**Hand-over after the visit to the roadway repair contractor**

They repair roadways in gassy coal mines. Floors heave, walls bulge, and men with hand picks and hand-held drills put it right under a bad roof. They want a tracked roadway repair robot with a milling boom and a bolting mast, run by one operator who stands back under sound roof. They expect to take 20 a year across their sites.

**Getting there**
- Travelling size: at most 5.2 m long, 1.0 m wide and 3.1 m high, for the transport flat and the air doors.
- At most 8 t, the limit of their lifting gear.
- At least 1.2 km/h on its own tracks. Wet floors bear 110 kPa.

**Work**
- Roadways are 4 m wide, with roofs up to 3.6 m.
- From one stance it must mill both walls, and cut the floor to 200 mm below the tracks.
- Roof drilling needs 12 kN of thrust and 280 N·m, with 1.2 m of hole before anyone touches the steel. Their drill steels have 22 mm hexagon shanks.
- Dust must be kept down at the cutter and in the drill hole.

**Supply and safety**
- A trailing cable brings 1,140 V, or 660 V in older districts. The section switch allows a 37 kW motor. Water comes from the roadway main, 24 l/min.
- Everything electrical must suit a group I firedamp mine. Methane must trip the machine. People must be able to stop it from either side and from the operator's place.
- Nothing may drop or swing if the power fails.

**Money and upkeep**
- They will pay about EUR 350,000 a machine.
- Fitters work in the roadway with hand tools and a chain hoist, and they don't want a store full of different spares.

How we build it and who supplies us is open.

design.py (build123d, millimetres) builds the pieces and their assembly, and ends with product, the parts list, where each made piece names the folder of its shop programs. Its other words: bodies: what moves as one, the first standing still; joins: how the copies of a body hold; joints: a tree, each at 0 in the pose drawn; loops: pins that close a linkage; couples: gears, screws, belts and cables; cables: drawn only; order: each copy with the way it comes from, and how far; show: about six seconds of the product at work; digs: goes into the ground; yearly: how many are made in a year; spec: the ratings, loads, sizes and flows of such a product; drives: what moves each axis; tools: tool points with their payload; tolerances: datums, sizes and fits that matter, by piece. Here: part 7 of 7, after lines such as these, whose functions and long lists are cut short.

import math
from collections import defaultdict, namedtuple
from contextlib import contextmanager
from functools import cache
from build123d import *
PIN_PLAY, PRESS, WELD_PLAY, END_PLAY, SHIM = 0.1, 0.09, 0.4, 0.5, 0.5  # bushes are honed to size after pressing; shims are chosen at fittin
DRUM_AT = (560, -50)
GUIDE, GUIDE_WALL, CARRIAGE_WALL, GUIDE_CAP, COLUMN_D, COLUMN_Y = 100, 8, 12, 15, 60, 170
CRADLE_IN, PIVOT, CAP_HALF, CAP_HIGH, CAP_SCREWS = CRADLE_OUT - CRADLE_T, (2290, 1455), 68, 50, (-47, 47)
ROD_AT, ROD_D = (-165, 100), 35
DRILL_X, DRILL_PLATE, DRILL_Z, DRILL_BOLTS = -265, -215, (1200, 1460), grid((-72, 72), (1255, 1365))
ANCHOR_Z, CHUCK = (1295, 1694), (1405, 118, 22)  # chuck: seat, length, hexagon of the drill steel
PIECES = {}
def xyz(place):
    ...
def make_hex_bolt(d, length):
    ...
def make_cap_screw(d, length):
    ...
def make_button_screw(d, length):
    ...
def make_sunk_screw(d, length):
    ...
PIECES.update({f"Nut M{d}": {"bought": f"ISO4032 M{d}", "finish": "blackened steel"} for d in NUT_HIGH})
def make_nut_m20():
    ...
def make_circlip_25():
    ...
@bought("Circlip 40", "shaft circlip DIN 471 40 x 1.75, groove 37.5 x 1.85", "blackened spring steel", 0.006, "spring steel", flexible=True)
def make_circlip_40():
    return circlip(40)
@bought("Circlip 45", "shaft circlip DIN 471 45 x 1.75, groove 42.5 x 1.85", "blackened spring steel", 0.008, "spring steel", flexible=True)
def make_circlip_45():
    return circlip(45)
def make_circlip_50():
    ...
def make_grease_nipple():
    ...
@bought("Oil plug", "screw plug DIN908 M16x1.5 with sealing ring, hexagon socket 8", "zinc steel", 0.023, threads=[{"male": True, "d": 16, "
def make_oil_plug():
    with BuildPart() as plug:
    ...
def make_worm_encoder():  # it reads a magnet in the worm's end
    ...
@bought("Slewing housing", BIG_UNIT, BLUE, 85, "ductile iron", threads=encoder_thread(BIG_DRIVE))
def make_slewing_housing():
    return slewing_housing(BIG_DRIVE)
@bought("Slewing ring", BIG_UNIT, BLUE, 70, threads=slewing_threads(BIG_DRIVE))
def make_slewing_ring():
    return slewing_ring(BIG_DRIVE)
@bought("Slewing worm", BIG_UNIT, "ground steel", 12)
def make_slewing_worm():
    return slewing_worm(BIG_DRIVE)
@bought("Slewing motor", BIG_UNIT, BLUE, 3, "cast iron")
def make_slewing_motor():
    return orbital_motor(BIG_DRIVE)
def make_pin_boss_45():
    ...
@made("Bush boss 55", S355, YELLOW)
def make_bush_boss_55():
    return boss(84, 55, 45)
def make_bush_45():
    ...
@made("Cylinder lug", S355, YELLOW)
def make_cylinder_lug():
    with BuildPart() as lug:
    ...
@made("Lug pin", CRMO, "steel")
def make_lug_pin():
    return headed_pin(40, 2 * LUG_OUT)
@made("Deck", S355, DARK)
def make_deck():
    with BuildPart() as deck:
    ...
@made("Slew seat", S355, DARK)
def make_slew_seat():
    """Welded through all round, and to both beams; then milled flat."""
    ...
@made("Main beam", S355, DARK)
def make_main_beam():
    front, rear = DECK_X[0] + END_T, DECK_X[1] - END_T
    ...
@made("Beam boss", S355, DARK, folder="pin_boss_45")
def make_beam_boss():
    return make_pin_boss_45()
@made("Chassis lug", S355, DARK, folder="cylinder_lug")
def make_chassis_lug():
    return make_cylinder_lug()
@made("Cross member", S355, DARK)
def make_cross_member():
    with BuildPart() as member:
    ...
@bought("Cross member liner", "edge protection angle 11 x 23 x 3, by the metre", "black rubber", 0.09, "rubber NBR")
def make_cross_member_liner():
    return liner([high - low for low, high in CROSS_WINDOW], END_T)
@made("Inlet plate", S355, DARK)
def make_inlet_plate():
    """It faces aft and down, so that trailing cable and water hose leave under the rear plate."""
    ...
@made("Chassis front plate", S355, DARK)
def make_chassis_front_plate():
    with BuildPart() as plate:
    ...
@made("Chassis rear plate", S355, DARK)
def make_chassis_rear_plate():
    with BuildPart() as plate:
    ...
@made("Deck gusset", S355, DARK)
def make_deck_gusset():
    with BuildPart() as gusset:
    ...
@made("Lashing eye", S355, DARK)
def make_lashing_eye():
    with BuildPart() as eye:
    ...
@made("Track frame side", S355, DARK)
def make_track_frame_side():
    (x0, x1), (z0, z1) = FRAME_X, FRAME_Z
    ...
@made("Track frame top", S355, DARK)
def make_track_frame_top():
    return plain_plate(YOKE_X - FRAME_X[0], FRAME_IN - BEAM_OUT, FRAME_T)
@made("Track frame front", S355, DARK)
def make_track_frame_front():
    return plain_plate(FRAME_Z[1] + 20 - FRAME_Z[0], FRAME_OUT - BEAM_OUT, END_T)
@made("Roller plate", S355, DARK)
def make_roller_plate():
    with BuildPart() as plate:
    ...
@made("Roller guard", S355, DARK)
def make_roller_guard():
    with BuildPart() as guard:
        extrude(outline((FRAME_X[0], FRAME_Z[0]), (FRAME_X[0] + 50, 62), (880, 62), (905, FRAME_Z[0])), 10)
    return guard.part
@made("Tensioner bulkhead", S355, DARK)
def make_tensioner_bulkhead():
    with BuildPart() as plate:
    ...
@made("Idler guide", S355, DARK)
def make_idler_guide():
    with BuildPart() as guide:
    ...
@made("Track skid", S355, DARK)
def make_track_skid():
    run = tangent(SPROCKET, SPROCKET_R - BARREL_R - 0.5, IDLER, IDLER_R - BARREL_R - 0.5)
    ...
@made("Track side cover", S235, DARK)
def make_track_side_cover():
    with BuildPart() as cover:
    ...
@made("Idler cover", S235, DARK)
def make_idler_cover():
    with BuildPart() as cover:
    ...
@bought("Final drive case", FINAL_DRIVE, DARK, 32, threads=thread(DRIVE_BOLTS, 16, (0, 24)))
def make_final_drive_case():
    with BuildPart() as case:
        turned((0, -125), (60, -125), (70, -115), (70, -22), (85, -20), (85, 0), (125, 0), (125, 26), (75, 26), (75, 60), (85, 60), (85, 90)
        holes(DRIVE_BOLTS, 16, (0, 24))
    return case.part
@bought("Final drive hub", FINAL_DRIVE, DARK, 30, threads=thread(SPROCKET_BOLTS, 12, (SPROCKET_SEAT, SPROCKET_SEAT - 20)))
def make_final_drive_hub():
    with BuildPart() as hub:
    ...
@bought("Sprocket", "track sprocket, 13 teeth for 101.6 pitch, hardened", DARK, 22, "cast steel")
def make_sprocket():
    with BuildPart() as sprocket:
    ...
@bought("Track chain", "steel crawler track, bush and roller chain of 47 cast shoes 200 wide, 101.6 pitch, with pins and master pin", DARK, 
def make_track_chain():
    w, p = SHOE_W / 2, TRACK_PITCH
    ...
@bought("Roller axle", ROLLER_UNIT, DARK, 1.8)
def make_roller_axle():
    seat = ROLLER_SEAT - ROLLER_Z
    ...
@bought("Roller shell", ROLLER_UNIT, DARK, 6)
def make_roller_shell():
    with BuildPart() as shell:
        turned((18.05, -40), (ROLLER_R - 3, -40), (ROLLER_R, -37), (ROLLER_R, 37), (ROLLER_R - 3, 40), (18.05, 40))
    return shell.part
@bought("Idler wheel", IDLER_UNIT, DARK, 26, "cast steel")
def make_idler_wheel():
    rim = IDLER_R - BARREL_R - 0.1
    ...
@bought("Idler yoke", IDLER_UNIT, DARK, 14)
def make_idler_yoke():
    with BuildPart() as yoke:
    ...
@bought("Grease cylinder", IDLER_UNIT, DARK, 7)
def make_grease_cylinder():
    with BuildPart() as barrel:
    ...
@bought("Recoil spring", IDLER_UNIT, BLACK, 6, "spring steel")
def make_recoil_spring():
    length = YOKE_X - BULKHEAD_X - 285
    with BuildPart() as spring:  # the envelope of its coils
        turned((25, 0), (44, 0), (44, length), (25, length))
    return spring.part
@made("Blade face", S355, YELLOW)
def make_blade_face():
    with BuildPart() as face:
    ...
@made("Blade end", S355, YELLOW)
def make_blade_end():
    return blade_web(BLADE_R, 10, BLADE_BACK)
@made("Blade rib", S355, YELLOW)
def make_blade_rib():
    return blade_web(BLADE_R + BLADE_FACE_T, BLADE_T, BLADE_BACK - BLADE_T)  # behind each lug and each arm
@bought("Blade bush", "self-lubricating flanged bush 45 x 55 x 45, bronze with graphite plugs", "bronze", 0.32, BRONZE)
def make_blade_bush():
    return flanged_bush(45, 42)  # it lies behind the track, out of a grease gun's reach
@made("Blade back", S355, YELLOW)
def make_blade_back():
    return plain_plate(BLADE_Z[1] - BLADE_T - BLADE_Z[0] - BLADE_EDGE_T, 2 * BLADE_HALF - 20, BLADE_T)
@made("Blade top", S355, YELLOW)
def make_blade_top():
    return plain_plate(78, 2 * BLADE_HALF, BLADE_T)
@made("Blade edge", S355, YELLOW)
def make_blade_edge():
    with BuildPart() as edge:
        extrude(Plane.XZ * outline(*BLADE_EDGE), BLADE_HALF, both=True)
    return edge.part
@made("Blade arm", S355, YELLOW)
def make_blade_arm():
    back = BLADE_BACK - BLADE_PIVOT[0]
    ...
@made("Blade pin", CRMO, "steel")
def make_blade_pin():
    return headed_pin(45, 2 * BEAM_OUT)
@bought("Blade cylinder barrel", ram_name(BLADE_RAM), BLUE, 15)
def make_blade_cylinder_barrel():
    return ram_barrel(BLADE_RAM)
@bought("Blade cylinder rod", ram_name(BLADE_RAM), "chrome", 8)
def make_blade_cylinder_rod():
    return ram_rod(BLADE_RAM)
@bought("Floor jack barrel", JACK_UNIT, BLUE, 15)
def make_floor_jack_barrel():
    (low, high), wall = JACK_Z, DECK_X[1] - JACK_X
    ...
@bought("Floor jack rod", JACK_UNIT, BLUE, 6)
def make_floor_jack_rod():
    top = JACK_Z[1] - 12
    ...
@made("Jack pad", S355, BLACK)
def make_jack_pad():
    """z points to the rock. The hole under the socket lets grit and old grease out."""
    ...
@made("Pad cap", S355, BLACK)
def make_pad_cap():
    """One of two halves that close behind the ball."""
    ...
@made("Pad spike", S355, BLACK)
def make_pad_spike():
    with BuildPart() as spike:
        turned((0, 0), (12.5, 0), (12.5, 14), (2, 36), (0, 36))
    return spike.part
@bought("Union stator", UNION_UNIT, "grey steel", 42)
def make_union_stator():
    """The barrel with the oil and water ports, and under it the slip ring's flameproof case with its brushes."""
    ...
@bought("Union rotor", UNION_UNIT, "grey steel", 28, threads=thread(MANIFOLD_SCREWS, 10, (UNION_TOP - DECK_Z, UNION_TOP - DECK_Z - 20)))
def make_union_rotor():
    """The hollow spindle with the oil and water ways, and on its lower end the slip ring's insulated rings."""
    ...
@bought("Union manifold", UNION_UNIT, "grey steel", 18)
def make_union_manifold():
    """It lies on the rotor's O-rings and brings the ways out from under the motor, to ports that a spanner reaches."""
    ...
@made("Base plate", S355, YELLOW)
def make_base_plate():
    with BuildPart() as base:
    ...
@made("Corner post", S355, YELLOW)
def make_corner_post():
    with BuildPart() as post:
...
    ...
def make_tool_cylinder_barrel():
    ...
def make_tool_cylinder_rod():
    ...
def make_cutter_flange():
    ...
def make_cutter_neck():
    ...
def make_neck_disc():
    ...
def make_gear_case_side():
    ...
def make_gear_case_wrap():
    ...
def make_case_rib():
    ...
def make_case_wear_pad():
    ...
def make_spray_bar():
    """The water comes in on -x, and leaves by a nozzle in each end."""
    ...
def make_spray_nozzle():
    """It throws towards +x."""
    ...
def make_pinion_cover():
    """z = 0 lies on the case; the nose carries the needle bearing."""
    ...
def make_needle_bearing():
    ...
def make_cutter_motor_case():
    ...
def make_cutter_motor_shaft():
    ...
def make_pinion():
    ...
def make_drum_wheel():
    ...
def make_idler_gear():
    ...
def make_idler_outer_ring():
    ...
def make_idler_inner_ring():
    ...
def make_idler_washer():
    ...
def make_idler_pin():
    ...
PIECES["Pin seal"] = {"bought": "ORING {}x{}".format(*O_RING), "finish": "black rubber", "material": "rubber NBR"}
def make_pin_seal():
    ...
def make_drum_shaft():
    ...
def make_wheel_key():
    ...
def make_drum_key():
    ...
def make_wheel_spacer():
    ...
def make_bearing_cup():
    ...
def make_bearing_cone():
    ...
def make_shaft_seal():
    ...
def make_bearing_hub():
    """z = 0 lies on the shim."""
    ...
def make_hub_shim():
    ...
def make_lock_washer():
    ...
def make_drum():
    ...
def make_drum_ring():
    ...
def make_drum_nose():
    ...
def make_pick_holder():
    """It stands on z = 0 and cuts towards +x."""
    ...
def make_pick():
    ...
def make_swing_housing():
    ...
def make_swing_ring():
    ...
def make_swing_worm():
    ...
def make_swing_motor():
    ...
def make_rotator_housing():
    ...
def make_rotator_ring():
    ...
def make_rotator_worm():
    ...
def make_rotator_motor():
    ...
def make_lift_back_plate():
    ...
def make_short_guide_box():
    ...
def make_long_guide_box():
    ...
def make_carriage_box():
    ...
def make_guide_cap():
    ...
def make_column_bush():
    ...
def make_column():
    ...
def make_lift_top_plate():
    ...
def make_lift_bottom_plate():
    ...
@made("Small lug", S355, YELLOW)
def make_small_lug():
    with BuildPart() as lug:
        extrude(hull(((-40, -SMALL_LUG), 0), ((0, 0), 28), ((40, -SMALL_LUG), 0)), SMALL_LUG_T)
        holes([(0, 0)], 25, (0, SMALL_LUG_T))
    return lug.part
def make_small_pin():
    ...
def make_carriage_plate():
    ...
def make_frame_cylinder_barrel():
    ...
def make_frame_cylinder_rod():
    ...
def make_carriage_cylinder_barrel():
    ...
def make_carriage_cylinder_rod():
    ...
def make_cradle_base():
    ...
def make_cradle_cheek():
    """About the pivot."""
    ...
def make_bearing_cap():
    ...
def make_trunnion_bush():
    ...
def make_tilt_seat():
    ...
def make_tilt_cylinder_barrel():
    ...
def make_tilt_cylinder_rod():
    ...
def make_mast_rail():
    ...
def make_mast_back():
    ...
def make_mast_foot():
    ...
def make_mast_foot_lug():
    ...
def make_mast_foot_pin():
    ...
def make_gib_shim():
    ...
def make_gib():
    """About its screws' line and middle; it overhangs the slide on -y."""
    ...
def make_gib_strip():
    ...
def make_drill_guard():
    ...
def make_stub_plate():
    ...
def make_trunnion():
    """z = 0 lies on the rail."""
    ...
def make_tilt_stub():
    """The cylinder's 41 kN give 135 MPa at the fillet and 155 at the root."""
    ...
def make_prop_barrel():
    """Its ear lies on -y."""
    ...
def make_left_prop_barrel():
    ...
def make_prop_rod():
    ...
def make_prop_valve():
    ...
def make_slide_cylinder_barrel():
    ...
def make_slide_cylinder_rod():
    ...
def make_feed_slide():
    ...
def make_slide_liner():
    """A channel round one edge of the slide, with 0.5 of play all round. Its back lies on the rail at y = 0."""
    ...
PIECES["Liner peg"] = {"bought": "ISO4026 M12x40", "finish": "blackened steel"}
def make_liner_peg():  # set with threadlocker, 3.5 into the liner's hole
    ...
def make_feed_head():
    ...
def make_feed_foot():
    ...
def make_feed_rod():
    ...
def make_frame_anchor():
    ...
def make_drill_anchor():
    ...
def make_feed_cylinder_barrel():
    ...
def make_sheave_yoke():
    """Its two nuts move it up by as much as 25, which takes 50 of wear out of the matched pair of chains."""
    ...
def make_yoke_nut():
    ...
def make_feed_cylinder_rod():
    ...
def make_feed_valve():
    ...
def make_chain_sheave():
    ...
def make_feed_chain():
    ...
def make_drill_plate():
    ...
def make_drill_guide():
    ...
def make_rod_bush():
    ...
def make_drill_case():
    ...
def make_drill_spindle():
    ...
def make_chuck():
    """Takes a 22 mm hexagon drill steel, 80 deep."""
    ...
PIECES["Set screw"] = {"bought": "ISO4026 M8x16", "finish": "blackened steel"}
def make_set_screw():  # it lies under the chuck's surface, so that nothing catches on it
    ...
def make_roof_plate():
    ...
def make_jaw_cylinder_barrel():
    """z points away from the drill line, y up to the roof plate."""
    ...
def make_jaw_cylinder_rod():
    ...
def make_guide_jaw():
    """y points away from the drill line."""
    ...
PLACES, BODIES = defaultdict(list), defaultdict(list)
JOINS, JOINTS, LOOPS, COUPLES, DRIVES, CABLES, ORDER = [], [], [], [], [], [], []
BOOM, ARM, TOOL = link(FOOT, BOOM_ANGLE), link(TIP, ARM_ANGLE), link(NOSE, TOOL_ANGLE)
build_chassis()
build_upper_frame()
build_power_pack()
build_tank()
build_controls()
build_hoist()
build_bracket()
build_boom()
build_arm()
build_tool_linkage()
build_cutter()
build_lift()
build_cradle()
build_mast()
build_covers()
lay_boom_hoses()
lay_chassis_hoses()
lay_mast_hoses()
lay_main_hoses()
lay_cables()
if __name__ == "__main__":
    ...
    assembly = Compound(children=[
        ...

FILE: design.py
        *[place * make_hex_bolt(12, 40) for place in PLACES["Bolt M12x40"]],  # Bolt M12x40
        *[place * make_manhole_gasket() for place in PLACES["Manhole gasket"]],  # Manhole gasket
        *[place * make_manhole_cover() for place in PLACES["Manhole cover"]],  # Manhole cover
        *[place * make_hex_bolt(10, 20) for place in PLACES["Bolt M10x20"]],  # Bolt M10x20
        *[place * make_level_gauge() for place in PLACES["Level gauge"]],  # Level gauge
        *[place * make_banjo_bolt() for place in PLACES["Banjo bolt"]],  # Banjo bolt
        *[place * make_oil_probe() for place in PLACES["Oil probe"]],  # Oil probe
        *[place * make_cap_screw(6, 16) for place in PLACES["Cap screw M6x16"]],  # Cap screw M6x16
        *[place * make_return_filter() for place in PLACES["Return filter"]],  # Return filter
        *[place * make_cap_screw(10, 25) for place in PLACES["Cap screw M10x25"]],  # Cap screw M10x25
        *[place * make_cap_screw(8, 25) for place in PLACES["Cap screw M8x25"]],  # Cap screw M8x25
        *[place * make_hose_liner() for place in PLACES["Hose liner"]],  # Hose liner
        *[place * make_shelf() for place in PLACES["Shelf"]],  # Shelf
        *[place * make_cable_liner() for place in PLACES["Cable liner"]],  # Cable liner
        *[place * make_starter() for place in PLACES["Starter"]],  # Starter
        *[place * make_control_box() for place in PLACES["Control box"]],  # Control box
        *[place * make_driver_board() for place in PLACES["Driver board"]],  # Driver board
        *[place * make_cap_screw(3, 8) for place in PLACES["Cap screw M3x8"]],  # Cap screw M3x8
        *[place * make_radio_receiver() for place in PLACES["Radio receiver"]],  # Radio receiver
        *[place * make_safety_relay() for place in PLACES["Safety relay"]],  # Safety relay
        *[place * make_terminal_strip() for place in PLACES["Terminal strip"]],  # Terminal strip
        *[place * make_cap_screw(4, 10) for place in PLACES["Cap screw M4x10"]],  # Cap screw M4x10
        *[place * make_control_box_lid() for place in PLACES["Control box lid"]],  # Control box lid
        *[place * make_earth_lug() for place in PLACES["Earth lug"]],  # Earth lug
        *[place * make_earth_washer() for place in PLACES["Earth washer"]],  # Earth washer
        *[place * make_cap_screw(8, 12) for place in PLACES["Cap screw M8x12"]],  # Cap screw M8x12
        *[place * make_hoist_cylinder_barrel() for place in PLACES["Hoist cylinder barrel"]],  # Hoist cylinder barrel
        *[place * make_hoist_cylinder_rod() for place in PLACES["Hoist cylinder rod"]],  # Hoist cylinder rod
        *[place * make_small_pin() for place in PLACES["Small pin"]],  # Small pin
        *[place * make_circlip_25() for place in PLACES["Circlip 25"]],  # Circlip 25
        *[place * make_hoist_plate() for place in PLACES["Hoist plate"]],  # Hoist plate
        *[place * make_hoist_cheek() for place in PLACES["Hoist cheek"]],  # Hoist cheek
        *[place * make_hoist_pad() for place in PLACES["Hoist pad"]],  # Hoist pad
        *[place * make_cap_screw(8, 45) for place in PLACES["Cap screw M8x45"]],  # Cap screw M8x45
        *[place * make_hoist_side_pad() for place in PLACES["Hoist side pad"]],  # Hoist side pad
        *[place * make_sunk_screw(8, 25) for place in PLACES["Sunk screw M8x25"]],  # Sunk screw M8x25
        *[place * make_hoist_shim() for place in PLACES["Hoist shim"]],  # Hoist shim
        *[place * make_hoist_strip() for place in PLACES["Hoist strip"]],  # Hoist strip
        *[place * make_hoist_gib() for place in PLACES["Hoist gib"]],  # Hoist gib
        *[place * make_hoist_header() for place in PLACES["Hoist header"]],  # Hoist header
        *[place * make_roll_union_stator() for place in PLACES["Roll union stator"]],  # Roll union stator
        *[place * make_roll_union_rotor() for place in PLACES["Roll union rotor"]],  # Roll union rotor
        *[place * make_worm_encoder() for place in PLACES["Worm encoder"]],  # Worm encoder
        *[place * make_hex_bolt(16, 80) for place in PLACES["Bolt M16x80"]],  # Bolt M16x80
        *[place * make_bracket_disc() for place in PLACES["Bracket disc"]],  # Bracket disc
        *[place * make_near_bracket_cheek() for place in PLACES["Near bracket cheek"]],  # Near bracket cheek
        *[place * make_far_bracket_cheek() for place in PLACES["Far bracket cheek"]],  # Far bracket cheek
        *[place * make_bracket_rib() for place in PLACES["Bracket rib"]],  # Bracket rib
        *[place * make_foot_boss() for place in PLACES["Foot boss"]],  # Foot boss
        *[place * make_lift_boss() for place in PLACES["Lift boss"]],  # Lift boss
        *[place * make_hex_bolt(16, 50) for place in PLACES["Bolt M16x50"]],  # Bolt M16x50
        *[place * make_boom_side() for place in PLACES["Boom side"]],  # Boom side
        *[place * make_boom_back() for place in PLACES["Boom back"]],  # Boom back
        *[place * make_boom_belly() for place in PLACES["Boom belly"]],  # Boom belly
        *[place * make_boom_foot_bulkhead() for place in PLACES["Boom foot bulkhead"]],  # Boom foot bulkhead
        *[place * make_boom_tip_bulkhead() for place in PLACES["Boom tip bulkhead"]],  # Boom tip bulkhead
        *[place * make_boom_doubler() for place in PLACES["Boom doubler"]],  # Boom doubler
        *[place * make_pin_boss_45() for place in PLACES["Pin boss 45"]],  # Pin boss 45
        *[place * make_crowd_lug() for place in PLACES["Crowd lug"]],  # Crowd lug
        *[place * make_hose_clamp() for place in PLACES["Hose clamp"]],  # Hose clamp
        *[place * make_bush_45() for place in PLACES["Bush 45"]],  # Bush 45
        *[place * make_bracket_pin() for place in PLACES["Bracket pin"]],  # Bracket pin
        *[place * make_grease_nipple() for place in PLACES["Grease nipple"]],  # Grease nipple
        *[place * make_lift_cylinder_barrel() for place in PLACES["Lift cylinder barrel"]],  # Lift cylinder barrel
        *[place * make_lift_cylinder_rod() for place in PLACES["Lift cylinder rod"]],  # Lift cylinder rod
        *[place * make_arm_side() for place in PLACES["Arm side"]],  # Arm side
        *[place * make_arm_back() for place in PLACES["Arm back"]],  # Arm back
        *[place * make_arm_belly() for place in PLACES["Arm belly"]],  # Arm belly
        *[place * make_arm_heel() for place in PLACES["Arm heel"]],  # Arm heel
        *[place * make_arm_doubler() for place in PLACES["Arm doubler"]],  # Arm doubler
        *[place * make_bush_boss_50() for place in PLACES["Bush boss 50"]],  # Bush boss 50
        *[place * make_fork_boss() for place in PLACES["Fork boss"]],  # Fork boss
        *[place * make_tool_lug() for place in PLACES["Tool lug"]],  # Tool lug
        *[place * make_bush_40() for place in PLACES["Bush 40"]],  # Bush 40
        *[place * make_arm_pin() for place in PLACES["Arm pin"]],  # Arm pin
        *[place * make_crowd_cylinder_barrel() for place in PLACES["Crowd cylinder barrel"]],  # Crowd cylinder barrel
        *[place * make_crowd_cylinder_rod() for place in PLACES["Crowd cylinder rod"]],  # Crowd cylinder rod
        *[place * make_fork_pin() for place in PLACES["Fork pin"]],  # Fork pin
        *[place * make_adapter_plate() for place in PLACES["Adapter plate"]],  # Adapter plate
        *[place * make_tool_ear() for place in PLACES["Tool ear"]],  # Tool ear
        *[place * make_link_pin() for place in PLACES["Link pin"]],  # Link pin
        *[place * make_link_plate() for place in PLACES["Link plate"]],  # Link plate
        *[place * make_link_web() for place in PLACES["Link web"]],  # Link web
        *[place * make_knee_boss() for place in PLACES["Knee boss"]],  # Knee boss
        *[place * make_knee_bush() for place in PLACES["Knee bush"]],  # Knee bush
        *[place * make_tool_cylinder_barrel() for place in PLACES["Tool cylinder barrel"]],  # Tool cylinder barrel
        *[place * make_tool_cylinder_rod() for place in PLACES["Tool cylinder rod"]],  # Tool cylinder rod
        *[place * make_rocker() for place in PLACES["Rocker"]],  # Rocker
        *[place * make_knee_pin() for place in PLACES["Knee pin"]],  # Knee pin
        *[place * make_circlip_50() for place in PLACES["Circlip 50"]],  # Circlip 50
        *[place * make_cutter_flange() for place in PLACES["Cutter flange"]],  # Cutter flange
        *[place * make_cutter_neck() for place in PLACES["Cutter neck"]],  # Cutter neck

        *[place * make_neck_disc() for place in PLACES["Neck disc"]],  # Neck disc
        *[place * make_gear_case_wrap() for place in PLACES["Gear case wrap"]],  # Gear case wrap
        *[place * make_gear_case_side() for place in PLACES["Gear case side"]],  # Gear case side
        *[place * make_case_rib() for place in PLACES["Case rib"]],  # Case rib
        *[place * make_case_wear_pad() for place in PLACES["Case wear pad"]],  # Case wear pad
        *[place * make_spray_bar() for place in PLACES["Spray bar"]],  # Spray bar
        *[place * make_spray_nozzle() for place in PLACES["Spray nozzle"]],  # Spray nozzle
        *[place * make_idler_gear() for place in PLACES["Idler gear"]],  # Idler gear
        *[place * make_idler_outer_ring() for place in PLACES["Idler outer ring"]],  # Idler outer ring
        *[place * make_idler_inner_ring() for place in PLACES["Idler inner ring"]],  # Idler inner ring
        *[place * make_idler_washer() for place in PLACES["Idler washer"]],  # Idler washer
        *[place * make_idler_pin() for place in PLACES["Idler pin"]],  # Idler pin
        *[place * make_pin_seal() for place in PLACES["Pin seal"]],  # Pin seal
        *[place * make_cutter_motor_case() for place in PLACES["Cutter motor case"]],  # Cutter motor case
        *[place * make_cutter_motor_shaft() for place in PLACES["Cutter motor shaft"]],  # Cutter motor shaft
        *[place * make_pinion() for place in PLACES["Pinion"]],  # Pinion
        *[place * make_pinion_cover() for place in PLACES["Pinion cover"]],  # Pinion cover
        *[place * make_needle_bearing() for place in PLACES["Needle bearing"]],  # Needle bearing
        *[place * make_drum_shaft() for place in PLACES["Drum shaft"]],  # Drum shaft
        *[place * make_wheel_key() for place in PLACES["Wheel key"]],  # Wheel key
        *[place * make_drum_wheel() for place in PLACES["Drum wheel"]],  # Drum wheel
        *[place * make_wheel_spacer() for place in PLACES["Wheel spacer"]],  # Wheel spacer
        *[place * make_bearing_cone() for place in PLACES["Bearing cone"]],  # Bearing cone
        *[place * make_hub_shim() for place in PLACES["Hub shim"]],  # Hub shim
        *[place * make_bearing_hub() for place in PLACES["Bearing hub"]],  # Bearing hub
        *[place * make_bearing_cup() for place in PLACES["Bearing cup"]],  # Bearing cup
        *[place * make_shaft_seal() for place in PLACES["Shaft seal"]],  # Shaft seal
        *[place * make_cap_screw(12, 30) for place in PLACES["Cap screw M12x30"]],  # Cap screw M12x30
        *[place * make_drum_key() for place in PLACES["Drum key"]],  # Drum key
        *[place * make_drum() for place in PLACES["Drum"]],  # Drum
        *[place * make_drum_ring() for place in PLACES["Drum ring"]],  # Drum ring
        *[place * make_pick_holder() for place in PLACES["Pick holder"]],  # Pick holder
        *[place * make_pick() for place in PLACES["Pick"]],  # Pick
        *[place * make_drum_nose() for place in PLACES["Drum nose"]],  # Drum nose
        *[place * make_lock_washer() for place in PLACES["Lock washer"]],  # Lock washer
        *[place * make_cap_screw(16, 110) for place in PLACES["Cap screw M16x110"]],  # Cap screw M16x110
        *[place * make_hex_bolt(20, 40) for place in PLACES["Bolt M20x40"]],  # Bolt M20x40
        *[place * make_swing_housing() for place in PLACES["Swing housing"]],  # Swing housing
        *[place * make_swing_ring() for place in PLACES["Swing ring"]],  # Swing ring
        *[place * make_swing_motor() for place in PLACES["Swing motor"]],  # Swing motor
        *[place * make_swing_worm() for place in PLACES["Swing worm"]],  # Swing worm
        *[place * make_lift_back_plate() for place in PLACES["Lift back plate"]],  # Lift back plate
        *[place * make_short_guide_box() for place in PLACES["Short guide box"]],  # Short guide box
        *[place * make_guide_cap() for place in PLACES["Guide cap"]],  # Guide cap
        *[place * make_long_guide_box() for place in PLACES["Long guide box"]],  # Long guide box
        *[place * make_column_bush() for place in PLACES["Column bush"]],  # Column bush
        *[place * make_frame_cylinder_barrel() for place in PLACES["Frame cylinder barrel"]],  # Frame cylinder barrel
        *[place * make_frame_cylinder_rod() for place in PLACES["Frame cylinder rod"]],  # Frame cylinder rod
        *[place * make_lift_bottom_plate() for place in PLACES["Lift bottom plate"]],  # Lift bottom plate
        *[place * make_column() for place in PLACES["Column"]],  # Column
        *[place * make_hex_bolt(24, 70) for place in PLACES["Bolt M24x70"]],  # Bolt M24x70
        *[place * make_carriage_cylinder_barrel() for place in PLACES["Carriage cylinder barrel"]],  # Carriage cylinder barrel
        *[place * make_carriage_cylinder_rod() for place in PLACES["Carriage cylinder rod"]],  # Carriage cylinder rod
        *[place * make_carriage_plate() for place in PLACES["Carriage plate"]],  # Carriage plate
        *[place * make_carriage_box() for place in PLACES["Carriage box"]],  # Carriage box
        *[place * make_cap_screw(12, 45) for place in PLACES["Cap screw M12x45"]],  # Cap screw M12x45
        *[place * make_lift_top_plate() for place in PLACES["Lift top plate"]],  # Lift top plate
        *[place * make_rotator_housing() for place in PLACES["Rotator housing"]],  # Rotator housing
        *[place * make_rotator_ring() for place in PLACES["Rotator ring"]],  # Rotator ring
        *[place * make_rotator_motor() for place in PLACES["Rotator motor"]],  # Rotator motor
        *[place * make_rotator_worm() for place in PLACES["Rotator worm"]],  # Rotator worm
        *[place * make_hex_bolt(12, 55) for place in PLACES["Bolt M12x55"]],  # Bolt M12x55
        *[place * make_cradle_base() for place in PLACES["Cradle base"]],  # Cradle base
        *[place * make_cradle_cheek() for place in PLACES["Cradle cheek"]],  # Cradle cheek
        *[place * make_tilt_seat() for place in PLACES["Tilt seat"]],  # Tilt seat
        *[place * make_hex_bolt(12, 45) for place in PLACES["Bolt M12x45"]],  # Bolt M12x45
        *[place * make_mast_back() for place in PLACES["Mast back"]],  # Mast back
        *[place * make_mast_rail() for place in PLACES["Mast rail"]],  # Mast rail
        *[place * make_mast_foot() for place in PLACES["Mast foot"]],  # Mast foot
        *[place * make_mast_foot_lug() for place in PLACES["Mast foot lug"]],  # Mast foot lug
        *[place * make_slide_cylinder_barrel() for place in PLACES["Slide cylinder barrel"]],  # Slide cylinder barrel
        *[place * make_slide_cylinder_rod() for place in PLACES["Slide cylinder rod"]],  # Slide cylinder rod
        *[place * make_mast_foot_pin() for place in PLACES["Mast foot pin"]],  # Mast foot pin
        *[place * make_left_prop_barrel() for place in PLACES["Left prop barrel"]],  # Left prop barrel
        *[place * make_prop_rod() for place in PLACES["Prop rod"]],  # Prop rod
        *[place * make_cap_screw(10, 20) for place in PLACES["Cap screw M10x20"]],  # Cap screw M10x20
        *[place * make_prop_valve() for place in PLACES["Prop valve"]],  # Prop valve
        *[place * make_prop_barrel() for place in PLACES["Prop barrel"]],  # Prop barrel
        *[place * make_feed_slide() for place in PLACES["Feed slide"]],  # Feed slide
        *[place * make_feed_head() for place in PLACES["Feed head"]],  # Feed head
        *[place * make_feed_foot() for place in PLACES["Feed foot"]],  # Feed foot
        *[place * make_frame_anchor() for place in PLACES["Frame anchor"]],  # Frame anchor
        *[place * make_slide_liner() for place in PLACES["Slide liner"]],  # Slide liner
        *[place * make_liner_peg() for place in PLACES["Liner peg"]],  # Liner peg
        *[place * make_gib_shim() for place in PLACES["Gib shim"]],  # Gib shim
        *[place * make_gib_strip() for place in PLACES["Gib strip"]],  # Gib strip
        *[place * make_gib() for place in PLACES["Gib"]],  # Gib
        *[place * make_cap_screw(10, 70) for place in PLACES["Cap screw M10x70"]],  # Cap screw M10x70
        *[place * make_feed_cylinder_barrel() for place in PLACES["Feed cylinder barrel"]],  # Feed cylinder barrel
        *[place * make_feed_cylinder_rod() for place in PLACES["Feed cylinder rod"]],  # Feed cylinder rod
        *[place * make_sheave_yoke() for place in PLACES["Sheave yoke"]],  # Sheave yoke
        *[place * make_yoke_nut() for place in PLACES["Yoke nut"]],  # Yoke nut
        *[place * make_chain_sheave() for place in PLACES["Chain sheave"]],  # Chain sheave
        *[place * make_feed_chain() for place in PLACES["Feed chain"]],  # Feed chain
        *[place * make_feed_valve() for place in PLACES["Feed valve"]],  # Feed valve
        *[place * make_nut_m20() for place in PLACES["Nut M20"]],  # Nut M20
        *[place * make_drill_plate() for place in PLACES["Drill plate"]],  # Drill plate
        *[place * make_drill_guide() for place in PLACES["Drill guide"]],  # Drill guide
        *[place * make_drill_anchor() for place in PLACES["Drill anchor"]],  # Drill anchor
        *[place * make_rod_bush() for place in PLACES["Rod bush"]],  # Rod bush
        *[place * make_feed_rod() for place in PLACES["Feed rod"]],  # Feed rod
        *[place * make_drill_case() for place in PLACES["Drill case"]],  # Drill case
        *[place * make_drill_spindle() for place in PLACES["Drill spindle"]],  # Drill spindle
        *[place * make_cap_screw(12, 25) for place in PLACES["Cap screw M12x25"]],  # Cap screw M12x25
        *[place * make_chuck() for place in PLACES["Chuck"]],  # Chuck
        *[place * make_set_screw() for place in PLACES["Set screw"]],  # Set screw
        *[place * make_roof_plate() for place in PLACES["Roof plate"]],  # Roof plate
        *[place * make_jaw_cylinder_barrel() for place in PLACES["Jaw cylinder barrel"]],  # Jaw cylinder barrel
        *[place * make_jaw_cylinder_rod() for place in PLACES["Jaw cylinder rod"]],  # Jaw cylinder rod
        *[place * make_guide_jaw() for place in PLACES["Guide jaw"]],  # Guide jaw
        *[place * make_sunk_screw(12, 50) for place in PLACES["Sunk screw M12x50"]],  # Sunk screw M12x50
        *[place * make_drill_guard() for place in PLACES["Drill guard"]],  # Drill guard
        *[place * make_button_screw(8, 16) for place in PLACES["Button screw M8x16"]],  # Button screw M8x16
        *[place * make_stub_plate() for place in PLACES["Stub plate"]],  # Stub plate
        *[place * make_trunnion() for place in PLACES["Trunnion"]],  # Trunnion
        *[place * make_cap_screw(10, 40) for place in PLACES["Cap screw M10x40"]],  # Cap screw M10x40
        *[place * make_tilt_stub() for place in PLACES["Tilt stub"]],  # Tilt stub
        *[place * make_trunnion_bush() for place in PLACES["Trunnion bush"]],  # Trunnion bush
        *[place * make_bearing_cap() for place in PLACES["Bearing cap"]],  # Bearing cap
        *[place * make_cap_screw(12, 70) for place in PLACES["Cap screw M12x70"]],  # Cap screw M12x70
        *[place * make_tilt_cylinder_barrel() for place in PLACES["Tilt cylinder barrel"]],  # Tilt cylinder barrel
        *[place * make_tilt_cylinder_rod() for place in PLACES["Tilt cylinder rod"]],  # Tilt cylinder rod
        *[place * make_near_top_strip() for place in PLACES["Near top strip"]],  # Near top strip
        *[place * make_near_short_strip() for place in PLACES["Near short strip"]],  # Near short strip
        *[place * make_near_upper_panel() for place in PLACES["Near upper panel"]],  # Near upper panel
        *[place * make_stop_bracket() for place in PLACES["Stop bracket"]],  # Stop bracket
        *[place * make_stop_button_case() for place in PLACES["Stop button case"]],  # Stop button case
        *[place * make_stop_button_contacts() for place in PLACES["Stop button contacts"]],  # Stop button contacts
        *[place * make_button_screw(6, 16) for place in PLACES["Button screw M6x16"]],  # Button screw M6x16
        *[place * make_stop_button_body() for place in PLACES["Stop button body"]],  # Stop button body
        *[place * make_stop_button_head() for place in PLACES["Stop button head"]],  # Stop button head
        *[place * make_rear_vent_panel() for place in PLACES["Rear vent panel"]],  # Rear vent panel
        *[place * make_cooler_panel() for place in PLACES["Cooler panel"]],  # Cooler panel
        *[place * make_motor_panel() for place in PLACES["Motor panel"]],  # Motor panel
        *[place * make_monitor_panel() for place in PLACES["Monitor panel"]],  # Monitor panel
        *[place * make_methane_monitor() for place in PLACES["Methane monitor"]],  # Methane monitor
        *[place * make_coupling_panel() for place in PLACES["Coupling panel"]],  # Coupling panel
        *[place * make_display_panel() for place in PLACES["Display panel"]],  # Display panel
        *[place * make_rear_cover() for place in PLACES["Rear cover"]],  # Rear cover
        *[place * make_front_roof() for place in PLACES["Front roof"]],  # Front roof
        *[place * make_lamp_hood() for place in PLACES["Lamp hood"]],  # Lamp hood
        *[place * make_work_lamp() for place in PLACES["Work lamp"]],  # Work lamp
        *[place * make_lamp_gland() for place in PLACES["Lamp gland"]],  # Lamp gland
        *[place * make_middle_roof() for place in PLACES["Middle roof"]],  # Middle roof
        *[place * make_aerial() for place in PLACES["Aerial"]],  # Aerial
        *[place * make_lock_nut() for place in PLACES["Lock nut"]],  # Lock nut
        *[place * make_rear_roof() for place in PLACES["Rear roof"]],  # Rear roof
        *[place * make_hatch_frame() for place in PLACES["Hatch frame"]],  # Hatch frame
        *[place * make_roof_hatch() for place in PLACES["Roof hatch"]],  # Roof hatch
        *[place * make_roof_jack_neck() for place in PLACES["Roof jack neck"]],  # Roof jack neck
    ])

product = {
    "name": "Tracked roadway repair robot with milling boom and bolting mast",
    "yearly": 20,

    "pieces": {name: PIECES[name] for name in PLACES},
    "bodies": dict(BODIES),
    "joins": JOINS,
    "joints": JOINTS,
    "loops": LOOPS,
    "couples": COUPLES,
    "drives": DRIVES,
    "tools": [{"on": "Drum shaft-1", "at": xyz(TOOL * Pos(*DRUM_AT)), "payload_kg": 300},  # on top of the cutter's own weight
              {"on": "Chuck-1", "at": [PIVOT[0] + DRILL_X, 0, CHUCK[0] + CHUCK[1]], "payload_kg": 25}],  # drill steel or bolt
    # Rails
    #   660/1140 V, 3 phases, 41/24 A: trailing cable > supply socket on the chassis > slip ring (80 A) > starter (80 A) > pump motor, in 3 x 10 mm2 with earth, and a pilot as far as the starter.
    #   Earth: socket and chassis > the slip ring's earth ring > earth bar on the base plate > starter and control box, 16 mm2 each; the motor has its core in its cable.
    #   24 V, 10 A: the starter's supply > 4 x 2.5 mm2 > terminal strip > a pair of 1.5 mm2 to each driver board, behind its own 4 A fuse. Two of the four cores are the contactor's.
    #   5 V, 40 mA: a regulator on each board, for its controller and its RS-485 link to the radio receiver.
    #   Oil, 210 bar, 93 l/min: tank > pump > three valve banks > cooler > return filter > tank. Each cylinder and motor has a pair of hoses from its section.
    #   Each bank sends its load signal to the pump. Pump, cutter motor and track motors drain to the tank. Hoses are drawn without their end fittings
    #   Port reliefs, bar: slewing drives 175 (swing and rotator 140), spindle 185, jaws 160, lift and carriage 145, feed frame 110, props 53, all others 210.
    #   Boom, arm, tool and cutter get their oil and water through the roll drive's rotary union. The feed gets its oil through the feed valve and two ways in its rod.
    #   Water, 24 l/min from the roadway's main: coupling on the chassis > the rotary union's water way > the valve's block > oil cooler > water valve > the cutter's two sprays, or, when it is switched, the drill's swivel and the hollow steel.
    # Outputs: 16 pilot solenoids of 0.2 A on each board, over a 19-core cable that also brings back the bank's pressure.
    #   Board 1, boom bank: boom, arm, tool, drums, roll, left and right roof jack, hoist; the front lamp (0.75 A).
    #   Board 2, mast bank: spindle, feed, feed frame, roof plate, jaws, tilt, rotator, carriage; the water valve on its lamp output.
    #   Board 3, chassis bank: through the rotary union left and right track, left and right floor jack, blade and slew; then swing and lift; the rear lamp (0.75 A).
    #   The track brakes lift with their motors' oil; worms and load-holding valves hold the other axes.
    # Inputs: oil level and temperature on board 1, methane on board 2, both 4-20 mA; the aerial on the radio receiver.
    #   On the RS-485 bus: the encoders of slew, roll, swing and rotator, and the stroke transducers of tilt, props, feed frame and feed; the terminal strip feeds them, 0.4 A in all.
    #   Between the boards the bus has ground and its two lines only; board 1 feeds the receiver.
    # Stop: safety relay > near button > far button > methane relay > receiver's relay > safety relay, in series by the bridges of the terminal strip, on two channels.
    #   Any one of them drops the safety relay. Three of its contacts each feed one board's solenoids (J2), and the fourth holds the starter's contactor.
    #   Every contact, coil and sensor outside the control box has a flameproof case and gland.
    # Limits: the controller stops slew, roll, swing and rotator at the ends of their ranges; the cylinders' strokes end all other axes.
    #   It keeps the drill 400 up while the mast is tilted more than 8 degrees, and the feed frame 20 under the roof plate's flanges.
    #   With the mast more than 15 degrees to one side, it stops props and feed by the bank's pressure at 7 kN together: 17 kN m on the slew drive, 16 of 26 kN m against tipping.
    #   It does the same while the body is slewed more than 15 degrees off the tracks' line, until the boom bank's pressure shows both roof jacks set.
    #   Boom and mast never reach sideways together: it keeps the swing within 15 degrees while the roll is over 30, and the roll within 30 while the swing is over 15.
    "cables": CABLES,
    "order": ORDER,
    "tolerances": {name: {"features": [{"at": [(d - PIN_PLAY) / 2, 0, 500], "size": "h6", "ra": 0.4}]} for name, d in (("Column", COLUMN_D), ("Feed rod", ROD_D))},
    "digs": [f"{name}-{k + 1}" for name in ("Blade edge", "Blade end", "Blade face", "Blade back", "Blade rib", "Pad spike", "Jack pad", "Pad cap") for k in range(len(PLACES[name]))],
    "spec": {
        "grams": 6000000,
        "volts": 1140, "watts": 37000,
    },
    "show": [
        {"move": {"left track": 180, "right track": 180, "blade": 15, "pump": 360}, "seconds": 0.8},
        {"move": {"left floor jack": 210, "right floor jack": 210, "left roof jack": 700, "right roof jack": 700, "blade": -1, "pump": 720}, "seconds": 1},
        {"move": {"boom": 50, "arm": -50, "tool": -70, "drums": 360, "slew": -12, "pump": 1440}, "seconds": 1.3},
        {"move": {"boom": 20, "arm": -70, "tool": -40, "drums": 900, "slew": 12, "pump": 2160}, "seconds": 1.2, "steady": True},
        {"move": {"hoist": 150, "roll": -90, "boom": 55, "arm": -60, "drums": 1440, "slew": 0, "lift": 300, "carriage": 150, "roof plate": 750, "left jaw": 20, "right jaw": 20, "pump": 2880}, "seconds": 1.3},
        {"move": {"boom": 92, "arm": -78, "tool": -75, "drums": 1980, "feed ram": 400, "feed frame": 450, "spindle": 1800, "pump": 3600}, "seconds": 1.2, "steady": True},
        {"move": {"hoist": 350, "roll": 0, "boom": 20, "drums": 2160, "rotator": 60, "swing": 20, "tilt": 15, "spindle": 2520, "pump": 4320}, "seconds": 1.2},
    ],
}
